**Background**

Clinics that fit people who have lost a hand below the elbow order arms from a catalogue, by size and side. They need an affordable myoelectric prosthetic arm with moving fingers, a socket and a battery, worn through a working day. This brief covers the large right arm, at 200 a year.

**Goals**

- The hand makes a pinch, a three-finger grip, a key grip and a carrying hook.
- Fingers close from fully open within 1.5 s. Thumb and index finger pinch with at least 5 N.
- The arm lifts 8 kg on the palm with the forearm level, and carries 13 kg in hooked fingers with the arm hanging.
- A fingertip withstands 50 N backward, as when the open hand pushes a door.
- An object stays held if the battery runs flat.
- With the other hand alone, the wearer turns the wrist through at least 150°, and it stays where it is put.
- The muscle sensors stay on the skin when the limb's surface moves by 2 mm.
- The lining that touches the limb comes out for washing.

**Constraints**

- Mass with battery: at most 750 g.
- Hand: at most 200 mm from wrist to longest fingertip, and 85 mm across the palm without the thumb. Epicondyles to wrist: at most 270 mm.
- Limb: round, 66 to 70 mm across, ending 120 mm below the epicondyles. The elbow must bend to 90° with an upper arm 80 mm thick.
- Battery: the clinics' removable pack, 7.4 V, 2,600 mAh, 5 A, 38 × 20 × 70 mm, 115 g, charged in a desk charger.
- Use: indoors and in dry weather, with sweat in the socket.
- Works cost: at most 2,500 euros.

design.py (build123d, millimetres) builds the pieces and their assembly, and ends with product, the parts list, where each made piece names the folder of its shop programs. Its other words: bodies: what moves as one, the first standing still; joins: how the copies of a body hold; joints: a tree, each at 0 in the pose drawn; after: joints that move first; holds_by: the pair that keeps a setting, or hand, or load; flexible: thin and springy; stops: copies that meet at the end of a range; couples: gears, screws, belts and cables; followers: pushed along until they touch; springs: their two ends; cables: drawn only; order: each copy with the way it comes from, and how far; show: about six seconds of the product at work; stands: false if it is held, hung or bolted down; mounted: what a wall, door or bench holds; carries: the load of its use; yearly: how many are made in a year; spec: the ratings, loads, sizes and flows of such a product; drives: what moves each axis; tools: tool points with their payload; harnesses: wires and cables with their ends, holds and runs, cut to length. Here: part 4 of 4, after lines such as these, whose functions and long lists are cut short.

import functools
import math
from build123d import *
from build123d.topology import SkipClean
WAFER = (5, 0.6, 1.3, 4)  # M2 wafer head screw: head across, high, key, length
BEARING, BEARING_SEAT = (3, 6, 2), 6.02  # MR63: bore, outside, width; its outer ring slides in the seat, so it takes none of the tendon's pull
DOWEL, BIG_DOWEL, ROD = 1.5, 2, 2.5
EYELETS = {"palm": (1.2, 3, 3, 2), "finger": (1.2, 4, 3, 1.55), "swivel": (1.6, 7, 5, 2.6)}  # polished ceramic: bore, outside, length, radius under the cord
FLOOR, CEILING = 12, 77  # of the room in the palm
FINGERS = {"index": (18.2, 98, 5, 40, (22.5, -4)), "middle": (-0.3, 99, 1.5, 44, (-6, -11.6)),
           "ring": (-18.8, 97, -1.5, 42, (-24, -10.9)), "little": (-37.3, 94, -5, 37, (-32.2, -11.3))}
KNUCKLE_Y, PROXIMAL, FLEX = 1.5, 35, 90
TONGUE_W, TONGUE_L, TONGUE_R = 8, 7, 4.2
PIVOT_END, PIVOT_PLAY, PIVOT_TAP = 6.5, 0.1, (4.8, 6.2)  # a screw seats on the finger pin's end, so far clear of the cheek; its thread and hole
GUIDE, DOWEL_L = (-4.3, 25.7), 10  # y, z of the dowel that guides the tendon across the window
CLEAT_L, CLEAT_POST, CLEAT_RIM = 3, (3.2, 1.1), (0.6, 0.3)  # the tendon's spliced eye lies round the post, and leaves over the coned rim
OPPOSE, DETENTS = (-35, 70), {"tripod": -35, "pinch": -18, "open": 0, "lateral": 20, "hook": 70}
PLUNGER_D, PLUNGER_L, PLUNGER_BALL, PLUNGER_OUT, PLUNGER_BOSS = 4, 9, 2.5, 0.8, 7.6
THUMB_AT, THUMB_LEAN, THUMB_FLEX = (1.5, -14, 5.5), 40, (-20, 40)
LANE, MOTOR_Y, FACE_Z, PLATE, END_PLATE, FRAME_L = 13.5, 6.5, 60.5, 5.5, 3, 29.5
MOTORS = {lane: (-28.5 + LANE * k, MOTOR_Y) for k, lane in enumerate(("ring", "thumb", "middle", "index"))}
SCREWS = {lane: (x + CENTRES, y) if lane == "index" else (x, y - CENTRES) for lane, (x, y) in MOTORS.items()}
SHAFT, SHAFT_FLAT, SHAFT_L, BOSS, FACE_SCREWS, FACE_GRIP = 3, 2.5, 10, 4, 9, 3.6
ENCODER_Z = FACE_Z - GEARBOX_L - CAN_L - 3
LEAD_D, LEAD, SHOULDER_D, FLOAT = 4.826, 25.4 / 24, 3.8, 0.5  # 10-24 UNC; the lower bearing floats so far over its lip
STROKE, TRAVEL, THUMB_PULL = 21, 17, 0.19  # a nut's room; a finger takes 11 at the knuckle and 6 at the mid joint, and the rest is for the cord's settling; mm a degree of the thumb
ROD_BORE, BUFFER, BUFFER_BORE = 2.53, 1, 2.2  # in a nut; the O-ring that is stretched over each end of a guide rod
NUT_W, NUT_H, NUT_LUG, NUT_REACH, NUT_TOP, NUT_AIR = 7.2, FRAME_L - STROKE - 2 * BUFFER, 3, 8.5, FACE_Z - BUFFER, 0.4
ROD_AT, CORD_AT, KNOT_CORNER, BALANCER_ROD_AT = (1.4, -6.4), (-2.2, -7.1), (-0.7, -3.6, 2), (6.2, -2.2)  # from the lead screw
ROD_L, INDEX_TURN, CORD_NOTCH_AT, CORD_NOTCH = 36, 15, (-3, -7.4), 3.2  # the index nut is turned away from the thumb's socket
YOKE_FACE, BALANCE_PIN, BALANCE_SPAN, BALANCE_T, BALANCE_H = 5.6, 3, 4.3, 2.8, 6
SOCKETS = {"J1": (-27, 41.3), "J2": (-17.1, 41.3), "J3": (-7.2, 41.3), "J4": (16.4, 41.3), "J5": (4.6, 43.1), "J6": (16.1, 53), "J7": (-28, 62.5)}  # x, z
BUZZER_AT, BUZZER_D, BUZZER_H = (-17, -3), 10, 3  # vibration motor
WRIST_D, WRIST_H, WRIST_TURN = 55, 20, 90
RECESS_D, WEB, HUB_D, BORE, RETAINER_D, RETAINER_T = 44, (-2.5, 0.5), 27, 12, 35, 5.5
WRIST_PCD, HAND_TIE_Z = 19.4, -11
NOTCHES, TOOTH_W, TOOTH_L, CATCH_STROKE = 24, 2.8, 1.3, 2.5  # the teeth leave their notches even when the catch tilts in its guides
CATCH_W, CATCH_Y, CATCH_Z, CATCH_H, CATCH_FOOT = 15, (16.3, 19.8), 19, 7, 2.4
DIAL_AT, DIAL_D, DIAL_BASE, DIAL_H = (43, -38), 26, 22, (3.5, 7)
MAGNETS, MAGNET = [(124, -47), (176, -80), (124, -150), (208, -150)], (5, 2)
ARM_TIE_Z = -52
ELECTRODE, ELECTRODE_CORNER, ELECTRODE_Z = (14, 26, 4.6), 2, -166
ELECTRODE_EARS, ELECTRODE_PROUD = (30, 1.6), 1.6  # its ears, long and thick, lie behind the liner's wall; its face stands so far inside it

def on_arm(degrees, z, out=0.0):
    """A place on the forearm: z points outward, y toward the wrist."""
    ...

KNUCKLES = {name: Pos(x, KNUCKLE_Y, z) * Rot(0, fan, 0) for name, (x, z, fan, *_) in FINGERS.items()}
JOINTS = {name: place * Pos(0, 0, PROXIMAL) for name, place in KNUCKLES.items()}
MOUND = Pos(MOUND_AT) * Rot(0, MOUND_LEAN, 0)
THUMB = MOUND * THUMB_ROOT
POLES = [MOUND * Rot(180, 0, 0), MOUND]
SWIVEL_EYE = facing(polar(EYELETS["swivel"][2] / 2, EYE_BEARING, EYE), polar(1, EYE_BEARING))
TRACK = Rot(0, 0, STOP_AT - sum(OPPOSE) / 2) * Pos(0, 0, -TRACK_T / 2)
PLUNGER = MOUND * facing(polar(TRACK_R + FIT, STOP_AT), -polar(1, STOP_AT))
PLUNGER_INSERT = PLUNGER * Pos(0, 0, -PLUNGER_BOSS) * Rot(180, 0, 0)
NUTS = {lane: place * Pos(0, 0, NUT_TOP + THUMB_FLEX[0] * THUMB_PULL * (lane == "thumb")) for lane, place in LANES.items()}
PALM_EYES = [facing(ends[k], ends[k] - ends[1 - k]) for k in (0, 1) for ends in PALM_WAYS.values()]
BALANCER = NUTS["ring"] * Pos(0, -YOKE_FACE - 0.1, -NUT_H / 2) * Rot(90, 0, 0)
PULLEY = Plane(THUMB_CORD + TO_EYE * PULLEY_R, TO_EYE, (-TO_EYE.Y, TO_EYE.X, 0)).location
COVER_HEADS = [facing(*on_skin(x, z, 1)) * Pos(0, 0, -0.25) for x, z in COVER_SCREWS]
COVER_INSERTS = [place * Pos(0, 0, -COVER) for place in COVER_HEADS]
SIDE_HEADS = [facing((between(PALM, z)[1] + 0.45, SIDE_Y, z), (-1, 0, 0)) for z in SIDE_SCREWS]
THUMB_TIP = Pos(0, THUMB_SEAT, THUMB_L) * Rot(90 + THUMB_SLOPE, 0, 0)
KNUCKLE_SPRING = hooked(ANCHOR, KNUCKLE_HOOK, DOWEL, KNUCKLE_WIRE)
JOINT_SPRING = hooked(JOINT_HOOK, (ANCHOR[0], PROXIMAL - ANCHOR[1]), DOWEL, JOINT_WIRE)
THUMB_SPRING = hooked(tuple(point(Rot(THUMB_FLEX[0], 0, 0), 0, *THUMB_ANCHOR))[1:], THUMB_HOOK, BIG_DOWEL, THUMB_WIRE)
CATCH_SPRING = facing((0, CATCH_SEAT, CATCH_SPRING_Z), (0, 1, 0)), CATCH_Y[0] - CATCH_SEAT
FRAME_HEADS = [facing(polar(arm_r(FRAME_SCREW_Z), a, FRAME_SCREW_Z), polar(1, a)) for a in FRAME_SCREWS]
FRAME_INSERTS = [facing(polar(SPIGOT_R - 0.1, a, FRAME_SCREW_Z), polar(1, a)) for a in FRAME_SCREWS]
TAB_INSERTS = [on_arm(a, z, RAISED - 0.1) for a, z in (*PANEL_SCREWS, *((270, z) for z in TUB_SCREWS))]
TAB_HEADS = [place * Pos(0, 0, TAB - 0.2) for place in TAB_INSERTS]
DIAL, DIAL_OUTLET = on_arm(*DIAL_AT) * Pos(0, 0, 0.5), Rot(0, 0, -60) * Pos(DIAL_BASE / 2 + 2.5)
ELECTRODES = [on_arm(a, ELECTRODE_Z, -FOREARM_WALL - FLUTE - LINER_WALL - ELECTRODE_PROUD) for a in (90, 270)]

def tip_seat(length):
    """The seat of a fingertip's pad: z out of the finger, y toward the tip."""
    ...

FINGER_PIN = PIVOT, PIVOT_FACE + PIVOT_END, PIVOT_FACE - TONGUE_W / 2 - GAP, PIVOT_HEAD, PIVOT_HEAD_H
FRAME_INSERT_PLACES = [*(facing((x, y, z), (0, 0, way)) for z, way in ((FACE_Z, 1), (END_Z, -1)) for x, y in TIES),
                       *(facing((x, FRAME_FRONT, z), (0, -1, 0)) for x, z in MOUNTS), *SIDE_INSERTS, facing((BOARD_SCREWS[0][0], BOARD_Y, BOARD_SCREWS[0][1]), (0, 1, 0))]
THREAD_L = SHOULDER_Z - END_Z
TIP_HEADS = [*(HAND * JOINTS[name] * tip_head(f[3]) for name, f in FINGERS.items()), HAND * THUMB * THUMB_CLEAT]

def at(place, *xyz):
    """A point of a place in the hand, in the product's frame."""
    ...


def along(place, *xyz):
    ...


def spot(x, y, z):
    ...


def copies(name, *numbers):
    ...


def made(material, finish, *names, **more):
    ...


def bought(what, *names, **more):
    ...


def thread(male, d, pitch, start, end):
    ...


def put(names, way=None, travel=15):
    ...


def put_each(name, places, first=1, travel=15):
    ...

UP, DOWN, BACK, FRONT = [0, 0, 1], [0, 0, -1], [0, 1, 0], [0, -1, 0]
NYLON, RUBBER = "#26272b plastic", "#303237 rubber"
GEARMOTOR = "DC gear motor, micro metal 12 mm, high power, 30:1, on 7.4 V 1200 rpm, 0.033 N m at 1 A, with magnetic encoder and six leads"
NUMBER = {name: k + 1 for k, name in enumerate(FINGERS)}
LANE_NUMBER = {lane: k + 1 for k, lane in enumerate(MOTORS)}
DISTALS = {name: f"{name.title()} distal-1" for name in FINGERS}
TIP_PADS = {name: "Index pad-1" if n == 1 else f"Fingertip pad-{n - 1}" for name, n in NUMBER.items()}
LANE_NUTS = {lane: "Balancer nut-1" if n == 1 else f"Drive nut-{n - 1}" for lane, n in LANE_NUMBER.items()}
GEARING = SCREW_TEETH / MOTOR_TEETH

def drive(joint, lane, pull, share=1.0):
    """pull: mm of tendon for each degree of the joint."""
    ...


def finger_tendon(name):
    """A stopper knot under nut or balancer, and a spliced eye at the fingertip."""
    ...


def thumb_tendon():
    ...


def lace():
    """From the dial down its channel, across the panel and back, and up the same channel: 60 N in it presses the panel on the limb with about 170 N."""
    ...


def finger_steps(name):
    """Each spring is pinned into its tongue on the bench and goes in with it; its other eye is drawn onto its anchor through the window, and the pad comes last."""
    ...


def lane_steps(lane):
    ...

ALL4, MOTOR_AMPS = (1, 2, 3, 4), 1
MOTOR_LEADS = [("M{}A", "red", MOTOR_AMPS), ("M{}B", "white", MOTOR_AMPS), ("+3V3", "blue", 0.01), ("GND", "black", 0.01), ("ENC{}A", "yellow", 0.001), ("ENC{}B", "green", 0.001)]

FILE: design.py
ELECTRODE_LEADS = [("VEMG", "red", 0.002), ("EMG{}", "white", 0.001), ("GND", "black", 0.002)]
ACROSS = [-1, 0, 0]


def motor_harness(lane):
    n, (x, y) = LANE_NUMBER[lane], MOTORS[lane]
    return {"name": f"{lane.title()} motor", "after": "Board screw-1",
            "ends": {"board": {"board": "Main board-1", "ref": f"J{n}", "keyed": "no two leads are long enough to change sockets"},
                     "motor": {"on": f"Gearmotor-{n}", "by": "lead", "at": spot(x, y + 4.7, ENCODER_Z), "out": DOWN, "row": ACROSS, "pitch": 1}},
            "runs": [["motor", 20, spot((x + SOCKETS[f"J{n}"][0]) / 2, 13.5, 27.5), "board"]],
            "wires": [[net.format(n), f"board.{k}", f"motor.{k}", f"AWG{28 if k < 3 else 30} {colour} silicone", amps] for k, (net, colour, amps) in enumerate(MOTOR_LEADS, 1)]}


INLINE = {"by": "JST SM 6", "on": "Battery cradle-1", "at": spot(-14, -3.5, -88), "row": ACROSS, "after": "Battery-1"}
HARNESSES = [
    *map(motor_harness, MOTORS),
    {"name": "Vibration", "after": "Board screw-1",
     "ends": {"board": {"board": "Main board-1", "ref": "J7"},
              "motor": {"on": "Vibration motor-1", "by": "lead", "at": spot(BUZZER_AT[0] - 3, BUZZER_AT[1], FLOOR - 1.5 + BUZZER_H), "out": UP, "row": ACROSS, "pitch": 1}},
     "runs": [["motor", 65, spot(-22, 8, 21.5), spot(-22, 19.5, 26), spot(-23, 19.6, 36), spot(-27, 19.6, 46), "board"]],
     "wires": [["+3V3", "board.1", "motor.1", "AWG30 red silicone", 0.07], ["VIB", "board.2", "motor.2", "AWG30 blue silicone", 0.07]]},
    # Between its two ties the arm harness lies along the wrist's axis, and takes the turn as twist.
    {"name": "Arm", "after": "Retainer screw-3",
     "ends": {"supply": {"board": "Main board-1", "ref": "J5", "after": "Board screw-1"},
              "signals": {"board": "Main board-1", "ref": "J6", "after": "Board screw-1", "keyed": "seven poles, where the motors have six"},
              "dock": {"board": "Dock board-1", "ref": "J2", "after": "Battery-1"},
              "socket": {**INLINE, "out": UP, "mates": "Electrodes.plug"}},
     "holds": {"post": {"tie": "Wrist retainer-1", "at": spot(0, BORE / 2 - 2.6, HAND_TIE_Z), "along": DOWN},
               "bridge": {"tie": "Battery cradle-1", "at": spot(0, 0, ARM_TIE_Z), "along": DOWN, "after": "Battery-1"}},
     "runs": [["supply", 57, spot(4.6, 16, 27), spot(2, 5, 23), spot(-1, 2, 8), "post"],
              ["signals", 75, spot(15, 20, 42), spot(11, 19.5, 32), spot(9, 13, 24), spot(4, 2, 19), spot(1.5, 1, 8), "post"],
              *({"via": via, "cover": "braid"} for via in (
                  ["post", 49, spot(0, 4, -31), "bridge"], ["bridge", 32, "socket"], ["bridge", 28, "dock"]))],
     "wires": [*([net, f"supply.{k}", f"dock.{k}", f"AWG24 {colour} silicone", 2 * MOTOR_AMPS] for k, (net, colour) in enumerate([("VBAT", "red")] * 2 + [("GND", "black")] * 2, 1)),
               *([net.format(n + 1), f"signals.{3 * n + k}", f"socket.{3 * n + k}", f"AWG28 {colour} silicone", amps]
                 for n in (0, 1) for k, (net, colour, amps) in enumerate(ELECTRODE_LEADS, 1))]},
    {"name": "Electrodes", "after": "Electrode-2",
     "ends": {"plug": {**INLINE, "out": DOWN, "mates": "Arm.socket"},
              **{f"site{n + 1}": {"on": f"Electrode-{n + 1}", "by": "lead", "at": at(place, 0, ELECTRODE_EARS[0] / 2, ELECTRODE[2] - ELECTRODE_EARS[1] / 2), "out": along(place, 0, 1, 0), "row": ACROSS, "pitch": 1}
                 for n, place in enumerate(ELECTRODES)}},
     "runs": [{"via": ["site1", 75, spot(0, 33, -131), spot(0, 18, -118), "plug"], "cover": "braid"},
              {"via": ["site2", 75, spot(0, -33, -131), spot(0, -18, -118.8), spot(0, -8, -117.4), "plug"], "cover": "braid"}],
     "wires": [[net.format(n + 1), f"plug.{3 * n + k}", f"site{n + 1}.{k}", f"AWG28 {colour} silicone", amps]
               for n in (0, 1) for k, (net, colour, amps) in enumerate(ELECTRODE_LEADS, 1)]},
]

product = {
    "name": "Myoelectric prosthetic arm, right, large four-motor hand",
    "yearly": 200,  # of this size and side
    "pieces": {
        **made("PA12", NYLON, "Forearm frame", "Forearm panel", "Battery cradle", "Wrist collar", "Wrist plate", "Wrist retainer", "Wrist catch", "Back cover",
               "Knuckle block", "Proximal segment", "Index distal", "Middle distal", "Ring distal", "Little distal", "Thumb swivel", "Thumb", "Guide frame", "Gear cover", "Palm chassis"),
        **made("TPU", RUBBER, "Liner", "Palm pad", "Thumb surround", "Proximal pad", "Index pad", "Fingertip pad", "Thumb pad"),
        **made("foam", RUBBER, "Electrode cushion"),
        **made("silicone", "#ffc27a plastic", "Lit button"),
        **made("silicone", "#8d97a8 plastic", "Grey button"),
        **made("stainless steel 303", "blackened steel", "Thumb pin", "Cleat washer"),
        # The finger pins' bar is bought quenched and tempered (QT800).
        **made("stainless steel 420", "blackened steel", "Finger pin", threads=[thread(False, 2, 0.4, (0, 0, -FINGER_PIN[1]), (0, 0, PIVOT_TAP[0] - FINGER_PIN[1]))]),
        **made("stainless steel 303", "stainless steel", "Swivel pin", "Balancer pin"),
        **made("stainless steel 420", "stainless steel", "Lead screw", threads=[thread(True, LEAD_D, LEAD, (0, 0, -THREAD_L), (0, 0, 0))]),
        **made("stainless steel 420", "stainless steel", "Detent track"),
        **made("brass C360", "brass", "Tendon cleat", threads=[thread(False, 2, 0.4, (0, 0, CLEAT_POST[1]), (0, 0, -CLEAT_L))]),
        **made("stainless spring steel 301", "stainless steel", "Knuckle spring", "Joint spring", "Thumb spring", "Catch spring"),
        **made("aluminium 6061-T6", "aluminium", "Gear plate", "End plate"),
        **made("brass C360", "brass", "Motor gear", "Screw gear", "Thumb pulley"),
        **made("phosphor bronze", "bronze", "Drive nut", "Balancer nut", threads=[thread(False, LEAD_D, LEAD, (0, 0, 0), (0, 0, -NUT_H))]),
        **made("acetal (POM)", "white plastic", "Balancer"),
        **made("FR4", "green", "Main board"), **made("FR4", "black plastic", "Dock board"),
        **bought(GEARMOTOR, "Gearmotor", material="steel", finish="zinc steel", grams=10.5,
                 threads=[thread(False, 1.6, 0.35, (x, 0, 0), (x, 0, -1.5)) for x in (-FACE_SCREWS / 2, FACE_SCREWS / 2)]),
        **bought(GEARMOTOR, "Gearmotor shaft", material="steel", finish="steel", grams=1.5),
        **bought("ball bearing MR63, 3 x 6 x 2, stainless", "Bearing inner ring", "Bearing outer ring", material="stainless steel", finish="stainless steel"),
        **bought("thrust ball bearing F3-8M, 3 x 8 x 3.5, stainless", "Thrust bearing washer", "Thrust bearing race", material="stainless steel", finish="stainless steel"),
        **bought(f"ORING {BUFFER_BORE}x{BUFFER}", "Nut buffer"), **bought("nylon spacer washer 2.2 x 4.5 x 1, self-adhesive", "Board spacer", material="PA6", finish="white plastic"),
        **{f"{name.title()} eyelet": {"bought": f"ceramic thread guide eyelet, polished alumina, {bore} x {d} x {length}", "material": "ceramic", "finish": "#3a3a3e plastic"}
           for name, (bore, d, length, _) in EYELETS.items()},
        **bought("spring-loaded battery connector, 4 pins at 2.54, 3 A each, gold, 100000 matings, through-hole solder tails", "Dock contacts", material="PA6", finish="black plastic", grams=0.3),
        **bought("ball plunger M4 x 9, slot, steel, heavy spring, 12 to 22 N", "Plunger body", material="mild steel", finish="blackened steel", grams=0.67,
                 threads=[thread(True, PLUNGER_D, 0.7, (0, 0, -PLUNGER_L), (0, 0, 0))]),
        **bought("ball plunger M4 x 9, slot, steel, heavy spring, 12 to 22 N", "Plunger ball", material="hardened steel", finish="hardened steel", grams=0.064),
        **bought("lithium-ion battery pack 2S, 7.4 V, 2600 mAh, 5 A, with protection circuit, thermistor and contact pads", "Battery", material="ABS", finish="black plastic", grams=115),
        **bought("myoelectric electrode with amplifier, 3.3 V, stainless contacts, three leads", "Electrode", material="ABS", finish="stainless steel", grams=4.5),
        **bought("lace dial with ratchet, 26 mm", "Dial base", material="PA6", finish="black plastic", grams=3),
        **bought("lace dial with ratchet, 26 mm", "Dial knob", material="PA6", finish="black plastic", grams=4),
        **bought("coin vibration motor 10 x 3, 3 V, 70 mA, two leads", "Vibration motor", material="steel", finish="steel", grams=1),
        **bought("MAGNET 5x2", "Cover magnet"),  # for decorative covers, which this arm is worn without
        **{name: {"bought": f"slotted spring pin ISO 8752 {size}, heavy duty, stainless A2", "material": "stainless spring steel 301", "finish": "stainless steel", "flexible": True}
           for name, size in (("Tongue anchor", "1.5 x 8"), ("Finger anchor", "1.5 x 10"), ("Swivel anchor", "2 x 10"), ("Thumb anchor", "2 x 16"))},
        **{name: {"bought": f"hardened and ground stainless dowel pin {ROD} x {length}", "material": "stainless steel 420", "finish": "stainless steel"}
           for name, length in (("Tendon guide", DOWEL_L), ("Tongue guide", TONGUE_W), ("Guide rod", ROD_L))},
        **bought("ISO2338 2x8", "Pulley dowel"),
        **bought("INSERT M2x3", "Cover insert", "Dock insert", "Knuckle insert", "Block insert", "Tab insert"), **bought("INSERT M3x4", "Wrist insert"),
        **bought("INSERT M4x5", "Plunger insert"),
        # Screws and plunger go in with a thread lock that suits nylon.
        **bought("ISO10642 M2x5", "Cover screw", "Tab screw", "Tip screw", finish="blackened steel"),
        **bought("ISO10642 M2x8", "Plate screw", "Side screw", "Gear cover screw"), **bought("ISO10642 M2x12", "Block screw"), **bought("ISO10642 M2x16", "Knuckle screw"),
        **bought("ISO10642 M3x20", "Retainer screw"), **bought("ISO10642 M3x8", "Frame screw", finish="blackened steel"),
        **bought("ISO4762 M1.6x5", "Motor screw"), **bought("ISO4762 M2x4", "Board screw", "End screw", "Dock screw"), **bought("ISO4762 M2x5", "Spacer screw"),
        **bought("wafer head socket screw M2 x 4, head 5 x 0.6, black stainless A2", "Pin screw", material="stainless steel", finish="blackened steel",
                 threads=[thread(True, 2, 0.4, (0, 0, 0), (0, 0, -WAFER[3]))]),
        **bought("ISO4762 M3x8", "Wrist screw", finish="blackened steel"),
    },
    "bodies": {
        "forearm": ["Forearm frame-1"],
        "dial": ["Dial knob-1"],
        "palm": [*(f"{name}-1" for name in ("Palm chassis", "Back cover", "Palm pad", "Thumb surround", "Wrist plate", "Wrist retainer", "Catch spring", "Plunger body", "Plunger insert",
                                            "Pulley dowel", "Gear plate", "Gear cover", "End plate", "Guide frame", "Main board", "Board screw", "Lit button", "Grey button", "Vibration motor")),
                 *(f"{name}-{n + 1}" for name, count in (("Knuckle block", 4), ("Knuckle insert", 4), ("Knuckle screw", 4), ("Tongue anchor", 4), ("Palm eyelet", 8), ("Swivel pin", 2),
                                                         ("Gearmotor", 4), ("Motor screw", 8), ("Bearing outer ring", 8), ("Thrust bearing race", 4), ("Guide rod", 4), ("Nut buffer", 8),
                                                         ("Cover insert", 9), ("Cover screw", 9), ("Block insert", 13), ("Plate screw", 3), ("End screw", 3), ("Side screw", 3), ("Block screw", 3),
                                                         ("Gear cover screw", 2), ("Board spacer", 2), ("Spacer screw", 2), ("Wrist insert", 5), ("Retainer screw", 3), ("Wrist screw", 2)) for n in range(count))],
        "catch": ["Wrist catch-1"],
        **{f"{name} proximal": [f"Proximal segment-{n}", f"Proximal pad-{n}", f"Knuckle spring-{n}", f"Joint spring-{n}", *copies("Finger pin", n, n + 4), *copies("Finger anchor", n, n + 4),
                                *copies("Pin screw", n, n + 4), f"Tendon guide-{n}", f"Finger eyelet-{n}"] for name, n in NUMBER.items()},
        **{f"{name} distal": [DISTALS[name], TIP_PADS[name], f"Tendon cleat-{n}", f"Cleat washer-{n}", f"Tip screw-{n}", f"Tongue anchor-{n + 4}", f"Tongue guide-{n}"] for name, n in NUMBER.items()},
        "swivel": ["Thumb swivel-1", "Swivel anchor-1", "Swivel eyelet-1", "Detent track-1"],
        "thumb": ["Thumb-1", "Thumb pad-1", "Thumb pin-1", "Thumb anchor-1", "Thumb spring-1", "Tendon cleat-5", "Cleat washer-5", "Tip screw-5"],
        "detent": ["Plunger ball-1"],
        "pulley": ["Thumb pulley-1"],
        **{f"{lane} rotor": [f"Gearmotor shaft-{n}", f"Motor gear-{n}"] for lane, n in LANE_NUMBER.items()},
        **{f"{lane} screw": [f"Lead screw-{n}", f"Screw gear-{n}", f"Thrust bearing washer-{n}", *copies("Bearing inner ring", n, n + 4)] for lane, n in LANE_NUMBER.items()},
        **{f"{lane} nut": [nut] + ["Balancer pin-1"] * (lane == "ring") for lane, nut in LANE_NUTS.items()},
        "balancer": ["Balancer-1"],
    },
    # The inserts are knurled and melted in
    # Palm pad and surround are wear parts on peelable adhesive; the knuckle and block screws and the stringing windows lie under them.
    "joins": [
        *([pad, "Palm chassis-1", "glue"] for pad in ("Palm pad-1", "Thumb surround-1", "Vibration motor-1", "Pulley dowel-1", *copies("Palm eyelet", *range(1, 9)))),
        *([c, "Palm chassis-1", "press"] for c in (*copies("Cover insert", *range(1, 10)), *copies("Wrist insert", 1, 2, 3), "Plunger insert-1", *copies("Swivel pin", 1, 2))),
        *([c, "Wrist plate-1", "press"] for c in copies("Wrist insert", 4, 5)),
        *([c, "Wrist collar-1", "press"] for c in copies("Wrist insert", 6, 7, 8)),
        *([c, "Guide frame-1", "press"] for c in copies("Block insert", *range(1, 14))),
        *([c, "Forearm frame-1", "press"] for c in copies("Tab insert", *ALL4)),
        *([c, "Forearm frame-1", "glue"] for c in (*copies("Cover magnet", *ALL4), "Dial base-1", *copies("Electrode cushion", 1, 2))),
        *([f"Electrode-{n}", f"Electrode cushion-{n}", "glue"] for n in (1, 2)),
        *([c, "Battery cradle-1", "press"] for c in copies("Dock insert", 1, 2, 3)), ["Dock contacts-1", "Dock board-1", "solder"],
        *([c, "Thumb swivel-1", "glue"] for c in ("Swivel eyelet-1", "Detent track-1")), *([c, "Gear plate-1", "glue"] for c in copies("Board spacer", 1, 2)),
        ["Liner-1", "Forearm frame-1", "snap"], ["Battery-1", "Battery cradle-1", "snap"],
        ["Thumb pad-1", "Thumb-1", "glue"], ["Thumb pin-1", "Thumb-1", "press"], ["Thumb anchor-1", "Thumb-1", "press"], ["Swivel anchor-1", "Thumb swivel-1", "press"],
        ["Tendon cleat-5", "Thumb-1", "press"], ["Balancer pin-1", "Balancer nut-1", "press"],
        *(join for name, n in NUMBER.items() for join in (
            *([c, DISTALS[name], "glue"] for c in (TIP_PADS[name], f"Tongue guide-{n}")),
            *([f"{c}-{n}", f"Proximal segment-{n}", "glue"] for c in ("Proximal pad", "Tendon guide", "Finger eyelet")),
            *([c, f"Proximal segment-{n}", "press"] for c in (*copies("Finger pin", n, n + 4), *copies("Finger anchor", n, n + 4))),
            *([c, DISTALS[name], "press"] for c in (f"Tendon cleat-{n}", f"Tongue anchor-{n + 4}")),
            *([c, f"Knuckle block-{n}", "press"] for c in (f"Knuckle insert-{n}", f"Tongue anchor-{n}")))),
        *(join for n in ALL4 for join in (
            [f"Motor gear-{n}", f"Gearmotor shaft-{n}", "glue"], [f"Guide rod-{n}", "Gear plate-1", "press"],
            *([c, f"Guide rod-{n}", "press"] for c in copies("Nut buffer", n, n + 4)),
            *([c, f"Lead screw-{n}", "press"] for c in (f"Screw gear-{n}", *copies("Bearing inner ring", n, n + 4))))),
    ],
    "joints": [
        {"name": "wrist", "type": "hinge", "on": "forearm", "moves": "palm", "at": spot(0, 0, sum(WEB) / 2), "axis": UP, "range": [-WRIST_TURN, WRIST_TURN],
         "after": {"wrist catch": CATCH_STROKE}, "holds_by": ["Wrist catch-1", "Wrist collar-1"]},
        {"name": "wrist catch", "type": "slide", "on": "palm", "moves": "catch", "at": spot(0, CATCH_Y[1], CATCH_Z), "axis": FRONT, "range": [0, CATCH_STROKE]},
        {"name": "fit dial", "type": "hinge", "on": "forearm", "moves": "dial", "at": at(DIAL, 0, 0, DIAL_H[0]), "axis": along(DIAL, 0, 0, 1), "holds_by": ["Dial knob-1", "Dial base-1"]},
        *({"name": f"{name} knuckle", "type": "hinge", "on": "palm", "moves": f"{name} proximal", "at": at(k), "axis": along(k, 1, 0, 0), "range": [0, FLEX]} for name, k in KNUCKLES.items()),
        *({"name": f"{name} mid joint", "type": "hinge", "on": f"{name} proximal", "moves": f"{name} distal", "at": at(j), "axis": along(j, 1, 0, 0), "range": [0, FLEX]} for name, j in JOINTS.items()),
        {"name": "thumb opposition", "type": "hinge", "on": "palm", "moves": "swivel", "at": at(MOUND), "axis": along(MOUND, 0, 0, 1), "range": list(OPPOSE), "holds_by": ["Plunger ball-1", "Detent track-1"]},
        # In the lateral detent its pad meets the side of the bent index finger at 33 degrees; in the hook detent it is parked beside the palm, and that grip leaves it open.
        {"name": "thumb flexion", "type": "hinge", "on": "swivel", "moves": "thumb", "at": at(THUMB), "axis": along(THUMB, 1, 0, 0), "range": list(THUMB_FLEX)},
        {"name": "thumb detent", "type": "slide", "on": "palm", "moves": "detent", "at": at(PLUNGER), "axis": along(PLUNGER, 0, 0, -1), "range": [0, PLUNGER_OUT]},
        {"name": "thumb pulley", "type": "hinge", "on": "palm", "moves": "pulley", "at": at(PULLEY), "axis": along(PULLEY, 0, 0, 1)},
        *({"name": f"{lane} rotor", "type": "hinge", "on": "palm", "moves": f"{lane} rotor", "at": spot(x, y, FACE_Z), "axis": UP} for lane, (x, y) in MOTORS.items()),
        *({"name": f"{lane} screw", "type": "hinge", "on": "palm", "moves": f"{lane} screw", "at": spot(x, y, FACE_Z + PLATE - BEARING[2] / 2), "axis": UP} for lane, (x, y) in SCREWS.items()),
        *({"name": f"{lane} nut", "type": "slide", "on": "palm", "moves": f"{lane} nut", "at": at(place), "axis": DOWN,
           "range": [THUMB_PULL * a for a in THUMB_FLEX] if lane == "thumb" else [0, TRAVEL]} for lane, place in NUTS.items()),
        # Its two tendons keep the balancer within about 30 degrees each way; no range is given
        {"name": "balancer", "type": "hinge", "on": "ring nut", "moves": "balancer", "at": at(BALANCER, 0, 0, BALANCE_T / 2), "axis": BACK, "holds_by": "load"},
    ],
    "stops": [
        *({"joint": "wrist", "at": a, "between": ["Wrist retainer-1", "Wrist collar-1"]} for a in (-WRIST_TURN, WRIST_TURN)),
        *({"joint": "thumb opposition", "at": a, "between": ["Thumb swivel-1", "Palm chassis-1"]} for a in OPPOSE),
        *({"joint": f"{lane} nut", "at": THUMB_PULL * THUMB_FLEX[0] if lane == "thumb" else 0, "between": [LANE_NUTS[lane], f"Nut buffer-{n}"]} for lane, n in LANE_NUMBER.items()),
        {"joint": "wrist catch", "at": 0, "between": ["Wrist catch-1", "Palm chassis-1"]},
        {"joint": "wrist catch", "at": CATCH_STROKE, "between": ["Wrist catch-1", "Wrist plate-1"]},
    ],
    # The springs balance a free finger's two joints within 3 mm of the pinch at its tip, however the hand is held; beyond it the knuckle leads.
    # Springs and the thing gripped share a tendon's travel between two joints or two fingers, and its levers change as they bend; mean ratios
    "couples": [
        *({"follows": f"{name} mid joint", "drive": f"{name} knuckle", "ratio": 1, "cable": True} for name in FINGERS),
        *({"follows": f"{lane} nut", "drive": f"{lane} knuckle", "ratio": TRAVEL / FLEX, "cable": True} for lane in ("index", "middle", "ring")),
        {"follows": "little knuckle", "drive": "ring nut", "ratio": FLEX / TRAVEL, "cable": True},
        {"follows": "thumb nut", "drive": "thumb flexion", "ratio": THUMB_PULL, "cable": True},
        *({"follows": f"{lane} screw", "drive": f"{lane} nut", "ratio": 360 / LEAD, "between": [f"Lead screw-{n}", LANE_NUTS[lane]]} for lane, n in LANE_NUMBER.items()),
        *({"follows": f"{lane} rotor", "drive": f"{lane} screw", "ratio": -GEARING, "between": [f"Motor gear-{n}", f"Screw gear-{n}"]} for lane, n in LANE_NUMBER.items()),
    ],
    "followers": [{"joint": "thumb detent", "between": ["Plunger ball-1", "Detent track-1"], "toward": -1}],
    # A finger's tendon shares its travel between two joints, and the knuckle has 65% of it; ring and little share a motor and its rating; the thumb's pulley loses 6%.
    "drives": [*(drive(f"{lane} knuckle", lane, TRAVEL / FLEX, 0.65) for lane in ("index", "middle", "ring")), drive("thumb flexion", "thumb", THUMB_PULL, 0.94)],
    # The wearer lifts the payload: it hangs in the closed fingers, which the self-locking screws hold, not the motors; that path is under the spec's loads.
    "tools": [{"on": "Palm chassis-1", "at": spot(-9, -25, 72), "payload_kg": 8}],
    "springs": [
        *(spring for name, n in NUMBER.items() for spring in (
            {"copy": f"Knuckle spring-{n}", "from": ["palm", at(KNUCKLES[name] * KNUCKLE_SPRING[0])], "to": [f"{name} proximal", at(KNUCKLES[name] * KNUCKLE_SPRING[0], 0, 0, KNUCKLE_SPRING[1])]},
            {"copy": f"Joint spring-{n}", "from": [f"{name} proximal", at(KNUCKLES[name] * JOINT_SPRING[0])], "to": [f"{name} distal", at(KNUCKLES[name] * JOINT_SPRING[0], 0, 0, JOINT_SPRING[1])]})),
        {"copy": "Thumb spring-1", "from": ["swivel", at(THUMB * THUMB_SPRING[0])], "to": ["thumb", at(THUMB * THUMB_SPRING[0], 0, 0, THUMB_SPRING[1])]},
        {"copy": "Catch spring-1", "from": ["palm", at(CATCH_SPRING[0])], "to": ["catch", at(CATCH_SPRING[0], 0, 0, CATCH_SPRING[1])]},
    ],
    # Rails: the pack (7.4 V, 5 A) over the dock's spring pins and its fuse (5 A) to VBAT, over the arm harness to J5, then switch Q3 to VM (4 A); +3V3 from U4 (0.15 A).
    # Motors (limited to 1 A each): ring and thumb on U2, middle and index on U3, each with its encoder on its own six leads to J1 to J4.
    # At switch-on each nut homes slowly, at a third of the current, onto its upper buffer. No brakes: the lead screws lock themselves.
    # Electrodes: arm harness to J6, with a filtered supply, then clamps and low-pass filters to two analogue inputs of U1. Vibration motor: Q1 and J7.
    # On and stop: the lit button works U5, which holds Q3 on; a long press cuts VM and everything behind it without the controller, and leaves 6 uA.
    "cables": [*map(finger_tendon, FINGERS), thumb_tendon(), lace()],
    "harnesses": HARNESSES,
    # The tendons are spliced on the bench, and strung by hand once block and fingers are in: a wire needle leads the plain end from the cleat through the eyelets
    # to its nut, where it is knotted at a mark through the palm's window; washer and tip screw shut the eye in. The lace follows the panel. Cords take no step
    "order": [
        *(step for name in FINGERS for step in finger_steps(name)),
        {"group": "ring nut", "steps": [put("Balancer nut-1"), put("Balancer-1", FRONT), put("Balancer pin-1", FRONT)]},
        *map(lane_steps, MOTORS),
        {"group": "guide", "steps": [put("Guide frame-1"), *put_each("Block insert", FRAME_INSERT_PLACES)]},

        {"group": "motor block", "steps": [
            put("Gear plate-1"), put(copies("Guide rod", *ALL4), DOWN), put(copies("Nut buffer", *ALL4), DOWN, 35), put(copies("Board spacer", 1, 2), BACK),
            *(put([f"Gearmotor-{n}", f"Gearmotor shaft-{n}"], DOWN, 45) for n in ALL4), put(copies("Motor screw", *range(1, 9)), UP),
            *(put(f"@{lane} screw", DOWN, 45) for lane in MOTORS), *(put([f"Bearing inner ring-{n}", f"Bearing outer ring-{n}"], UP) for n in ALL4),
            put("@guide", DOWN, 40), put(copies("Plate screw", 1, 2, 3), UP), put(copies("Screw gear", *ALL4), UP), put(copies("Motor gear", *ALL4), UP),
            put("Gear cover-1", UP), put(copies("Gear cover screw", 1, 2), UP),
            put(copies("Nut buffer", 5, 6, 7, 8), DOWN), put("End plate-1", DOWN), put(copies("End screw", 1, 2, 3), DOWN)]},
        {"group": "thumb", "steps": [
            put("Thumb swivel-1"), put("Swivel eyelet-1", along(MOUND * SWIVEL_EYE, 0, 0, 1), 25), put("Detent track-1", along(MOUND * TRACK, 1, 0, 0)),
            put("Thumb spring-1", along(THUMB, 0, 0, 1), 30), put("Swivel anchor-1", along(THUMB, -1, 0, 0), 30), put("Thumb-1", along(THUMB, 0, 0, 1), 40),
            put(["Thumb pin-1", "Thumb anchor-1"], along(THUMB, -1, 0, 0), 35), put("Thumb pad-1", along(THUMB * THUMB_TIP, 0, 0, 1)),
            *(put(f"{name}-5", along(TIP_HEADS[4], 0, 0, 1)) for name in ("Tendon cleat", "Cleat washer", "Tip screw"))]},
        {"group": "wrist plate", "steps": [put("Wrist plate-1"), put(copies("Wrist insert", 4, 5), BACK)]},
        {"group": "collar", "steps": [put("Wrist collar-1"), *put_each("Wrist insert", FRAME_INSERTS, 6)]},
        {"group": "dock", "steps": [put("Dock board-1"), put("Dock contacts-1", FRONT)]},
        {"group": "cradle", "steps": [put("Battery cradle-1"), put(copies("Dock insert", 1, 2, 3), BACK), put("@dock", BACK), put(copies("Dock screw", 1, 2, 3), BACK)]},
        {"group": "forearm", "steps": [
            put("Forearm frame-1"), *put_each("Tab insert", TAB_INSERTS), *put_each("Cover magnet", [on_arm(*place) for place in MAGNETS]),
            *(put(f"{name}-{n + 1}", along(place, 0, 0, -1)) for name in ("Electrode cushion", "Electrode") for n, place in enumerate(ELECTRODES)),
            put(["Dial base-1", "Dial knob-1"], along(DIAL, 0, 0, 1)), put("@cradle", FRONT, 50), *put_each("Tab screw", TAB_HEADS[2:], 3), put("Liner-1", DOWN, 125)]},
        put("Palm chassis-1"), *put_each("Cover insert", COVER_INSERTS), put(copies("Wrist insert", 1, 2, 3), DOWN), *put_each("Plunger insert", [PLUNGER_INSERT], travel=55),
        *({"put": [f"Palm eyelet-{n}"], "path": [along(place, 0, 0, 3.2), *([[0, 2, -4], [0, 45, 0]] if n in ALL4 else [[0, -8, 18]])]} for n, place in enumerate(PALM_EYES, 1)),
        {"put": ["Thumb pulley-1"], "path": [[0, 0, -6.2], [0, 45, 0]]}, put("Pulley dowel-1", along(PULLEY, 0, 0, 1), 45),
        put("@thumb", along(MOUND, 0.4, -0.92, 0), 40), *put_each("Swivel pin", POLES, travel=25), put(["Plunger body-1", "Plunger ball-1"], along(PLUNGER, 0, 0, -1), 55),
        {"put": ["Wrist catch-1"], "path": [[0, -6.4, 0], [0, 0, 35], [0, 40, 0]]}, {"put": ["Catch spring-1"], "path": [[0, 0, 25], [0, 30, 0]]},
        {"put": ["Vibration motor-1"], "path": [[0, 0, 30], [0, 45, 0]]},
        put("@wrist plate", DOWN), put(copies("Wrist screw", 1, 2), BACK, 25), put("@collar", DOWN), put("Wrist retainer-1", DOWN), put(copies("Retainer screw", 1, 2, 3), DOWN, 30),
        {"put": ["@motor block"], "path": [[0, 4.8, 0], [0, 0, 4.6], [0, 0.6, 1], [0, 50, 0]]}, put(copies("Block screw", 1, 2, 3), FRONT, 25), *put_each("Side screw", SIDE_HEADS),
        *(put(f"@{name} finger", along(k, 0, 0, 1), 30) for name, k in KNUCKLES.items()), put(copies("Knuckle screw", *ALL4), FRONT, 20),
        *put_each("Cleat washer", TIP_HEADS[:4]), *put_each("Tip screw", TIP_HEADS[:4]),
        put("Main board-1", BACK, 25), put(["Board screw-1", *copies("Spacer screw", 1, 2)], BACK, 25),
        put("@forearm", DOWN, 25), *put_each("Frame screw", FRAME_HEADS),
        put("Battery-1", FRONT, 40), put("Forearm panel-1", [1, 0, 0], 30), *put_each("Tab screw", TAB_HEADS[:2]),
        put(["Lit button-1", "Grey button-1"], BACK), put("Back cover-1", BACK, 30), *put_each("Cover screw", COVER_HEADS),
        {"put": ["Thumb surround-1"], "path": [[0, -3, 0], [-30, -6, 0], [0, -40, 0]]}, put("Palm pad-1", [-0.2, -1, 0], 12),
    ],
    "show": [
        {"move": {"thumb opposition": DETENTS["pinch"]}, "seconds": 0.3},
        {"move": {"thumb flexion": 7, "index knuckle": 46}, "seconds": 0.7},  # pinch
        {"move": {"thumb flexion": 0, "index knuckle": 15, "thumb opposition": DETENTS["tripod"]}, "seconds": 0.5},
        {"move": {"thumb flexion": 7, "index knuckle": 49, "middle knuckle": 46}, "seconds": 0.7},  # tripod
        {"move": {"thumb flexion": 0, "index knuckle": 0, "middle knuckle": 0}, "seconds": 0.7},
        {"move": {"thumb opposition": DETENTS["lateral"], "index knuckle": 70, "middle knuckle": 75, "ring knuckle": 80}, "seconds": 1},
        {"move": {"thumb flexion": 33}, "seconds": 0.5},  # key grip
        {"move": {"thumb flexion": 0}, "seconds": 0.4},
        {"move": {"thumb opposition": DETENTS["hook"], "index knuckle": 80, "middle knuckle": 85, "ring knuckle": 85}, "seconds": 0.5},  # hook
        {"move": {"wrist catch": CATCH_STROKE}, "seconds": 0.2},
        {"move": {"wrist": -WRIST_TURN}, "seconds": 0.7},
        {"move": {"wrist": 0}, "seconds": 0.7},
        {"move": {"wrist catch": 0, "index knuckle": 0, "middle knuckle": 0, "ring knuckle": 0}, "seconds": 1},
        {"move": {"thumb opposition": 0}, "seconds": 0.4},
    ],
    "stands": False,
    "mounted": ["Liner-1"],  # on the wearer's limb
    "carries": [{"on": copies("Proximal segment", *ALL4), "newtons": 128, "way": UP},  # 13 kg with the arm hanging: its pull on the knuckles
                {"on": ["Palm pad-1"], "newtons": 80, "way": BACK}],  # 8 kg with the forearm level
    # Hooked in the fingers, the 13 kg lie 22 mm from the knuckles, and each tendon holds 87 N on its lever of 8 mm.
    "spec": {"grams": 601, "volts": 7.4, "loads": [
        {"on": "Palm chassis-1", "newtons": 80, "way": BACK, "at": spot(-9, -16, 72)},
        {"on": DISTALS["middle"], "newtons": 50, "way": BACK, "at": at(JOINTS["middle"] * tip_seat(FINGERS["middle"][3]), 0, -5, 0)},  # a push on a door with the open hand
        {"on": "Balancer-1", "newtons": 2 * 87, "way": UP, "at": at(BALANCER, 0, -BALANCE_H / 2, BALANCE_T / 2)},
        *({"on": LANE_NUTS[lane], "newtons": 87, "way": UP, "at": at(NUTS[lane], *CORD_AT, -NUT_LUG)} for lane in ("middle", "index"))]},
}
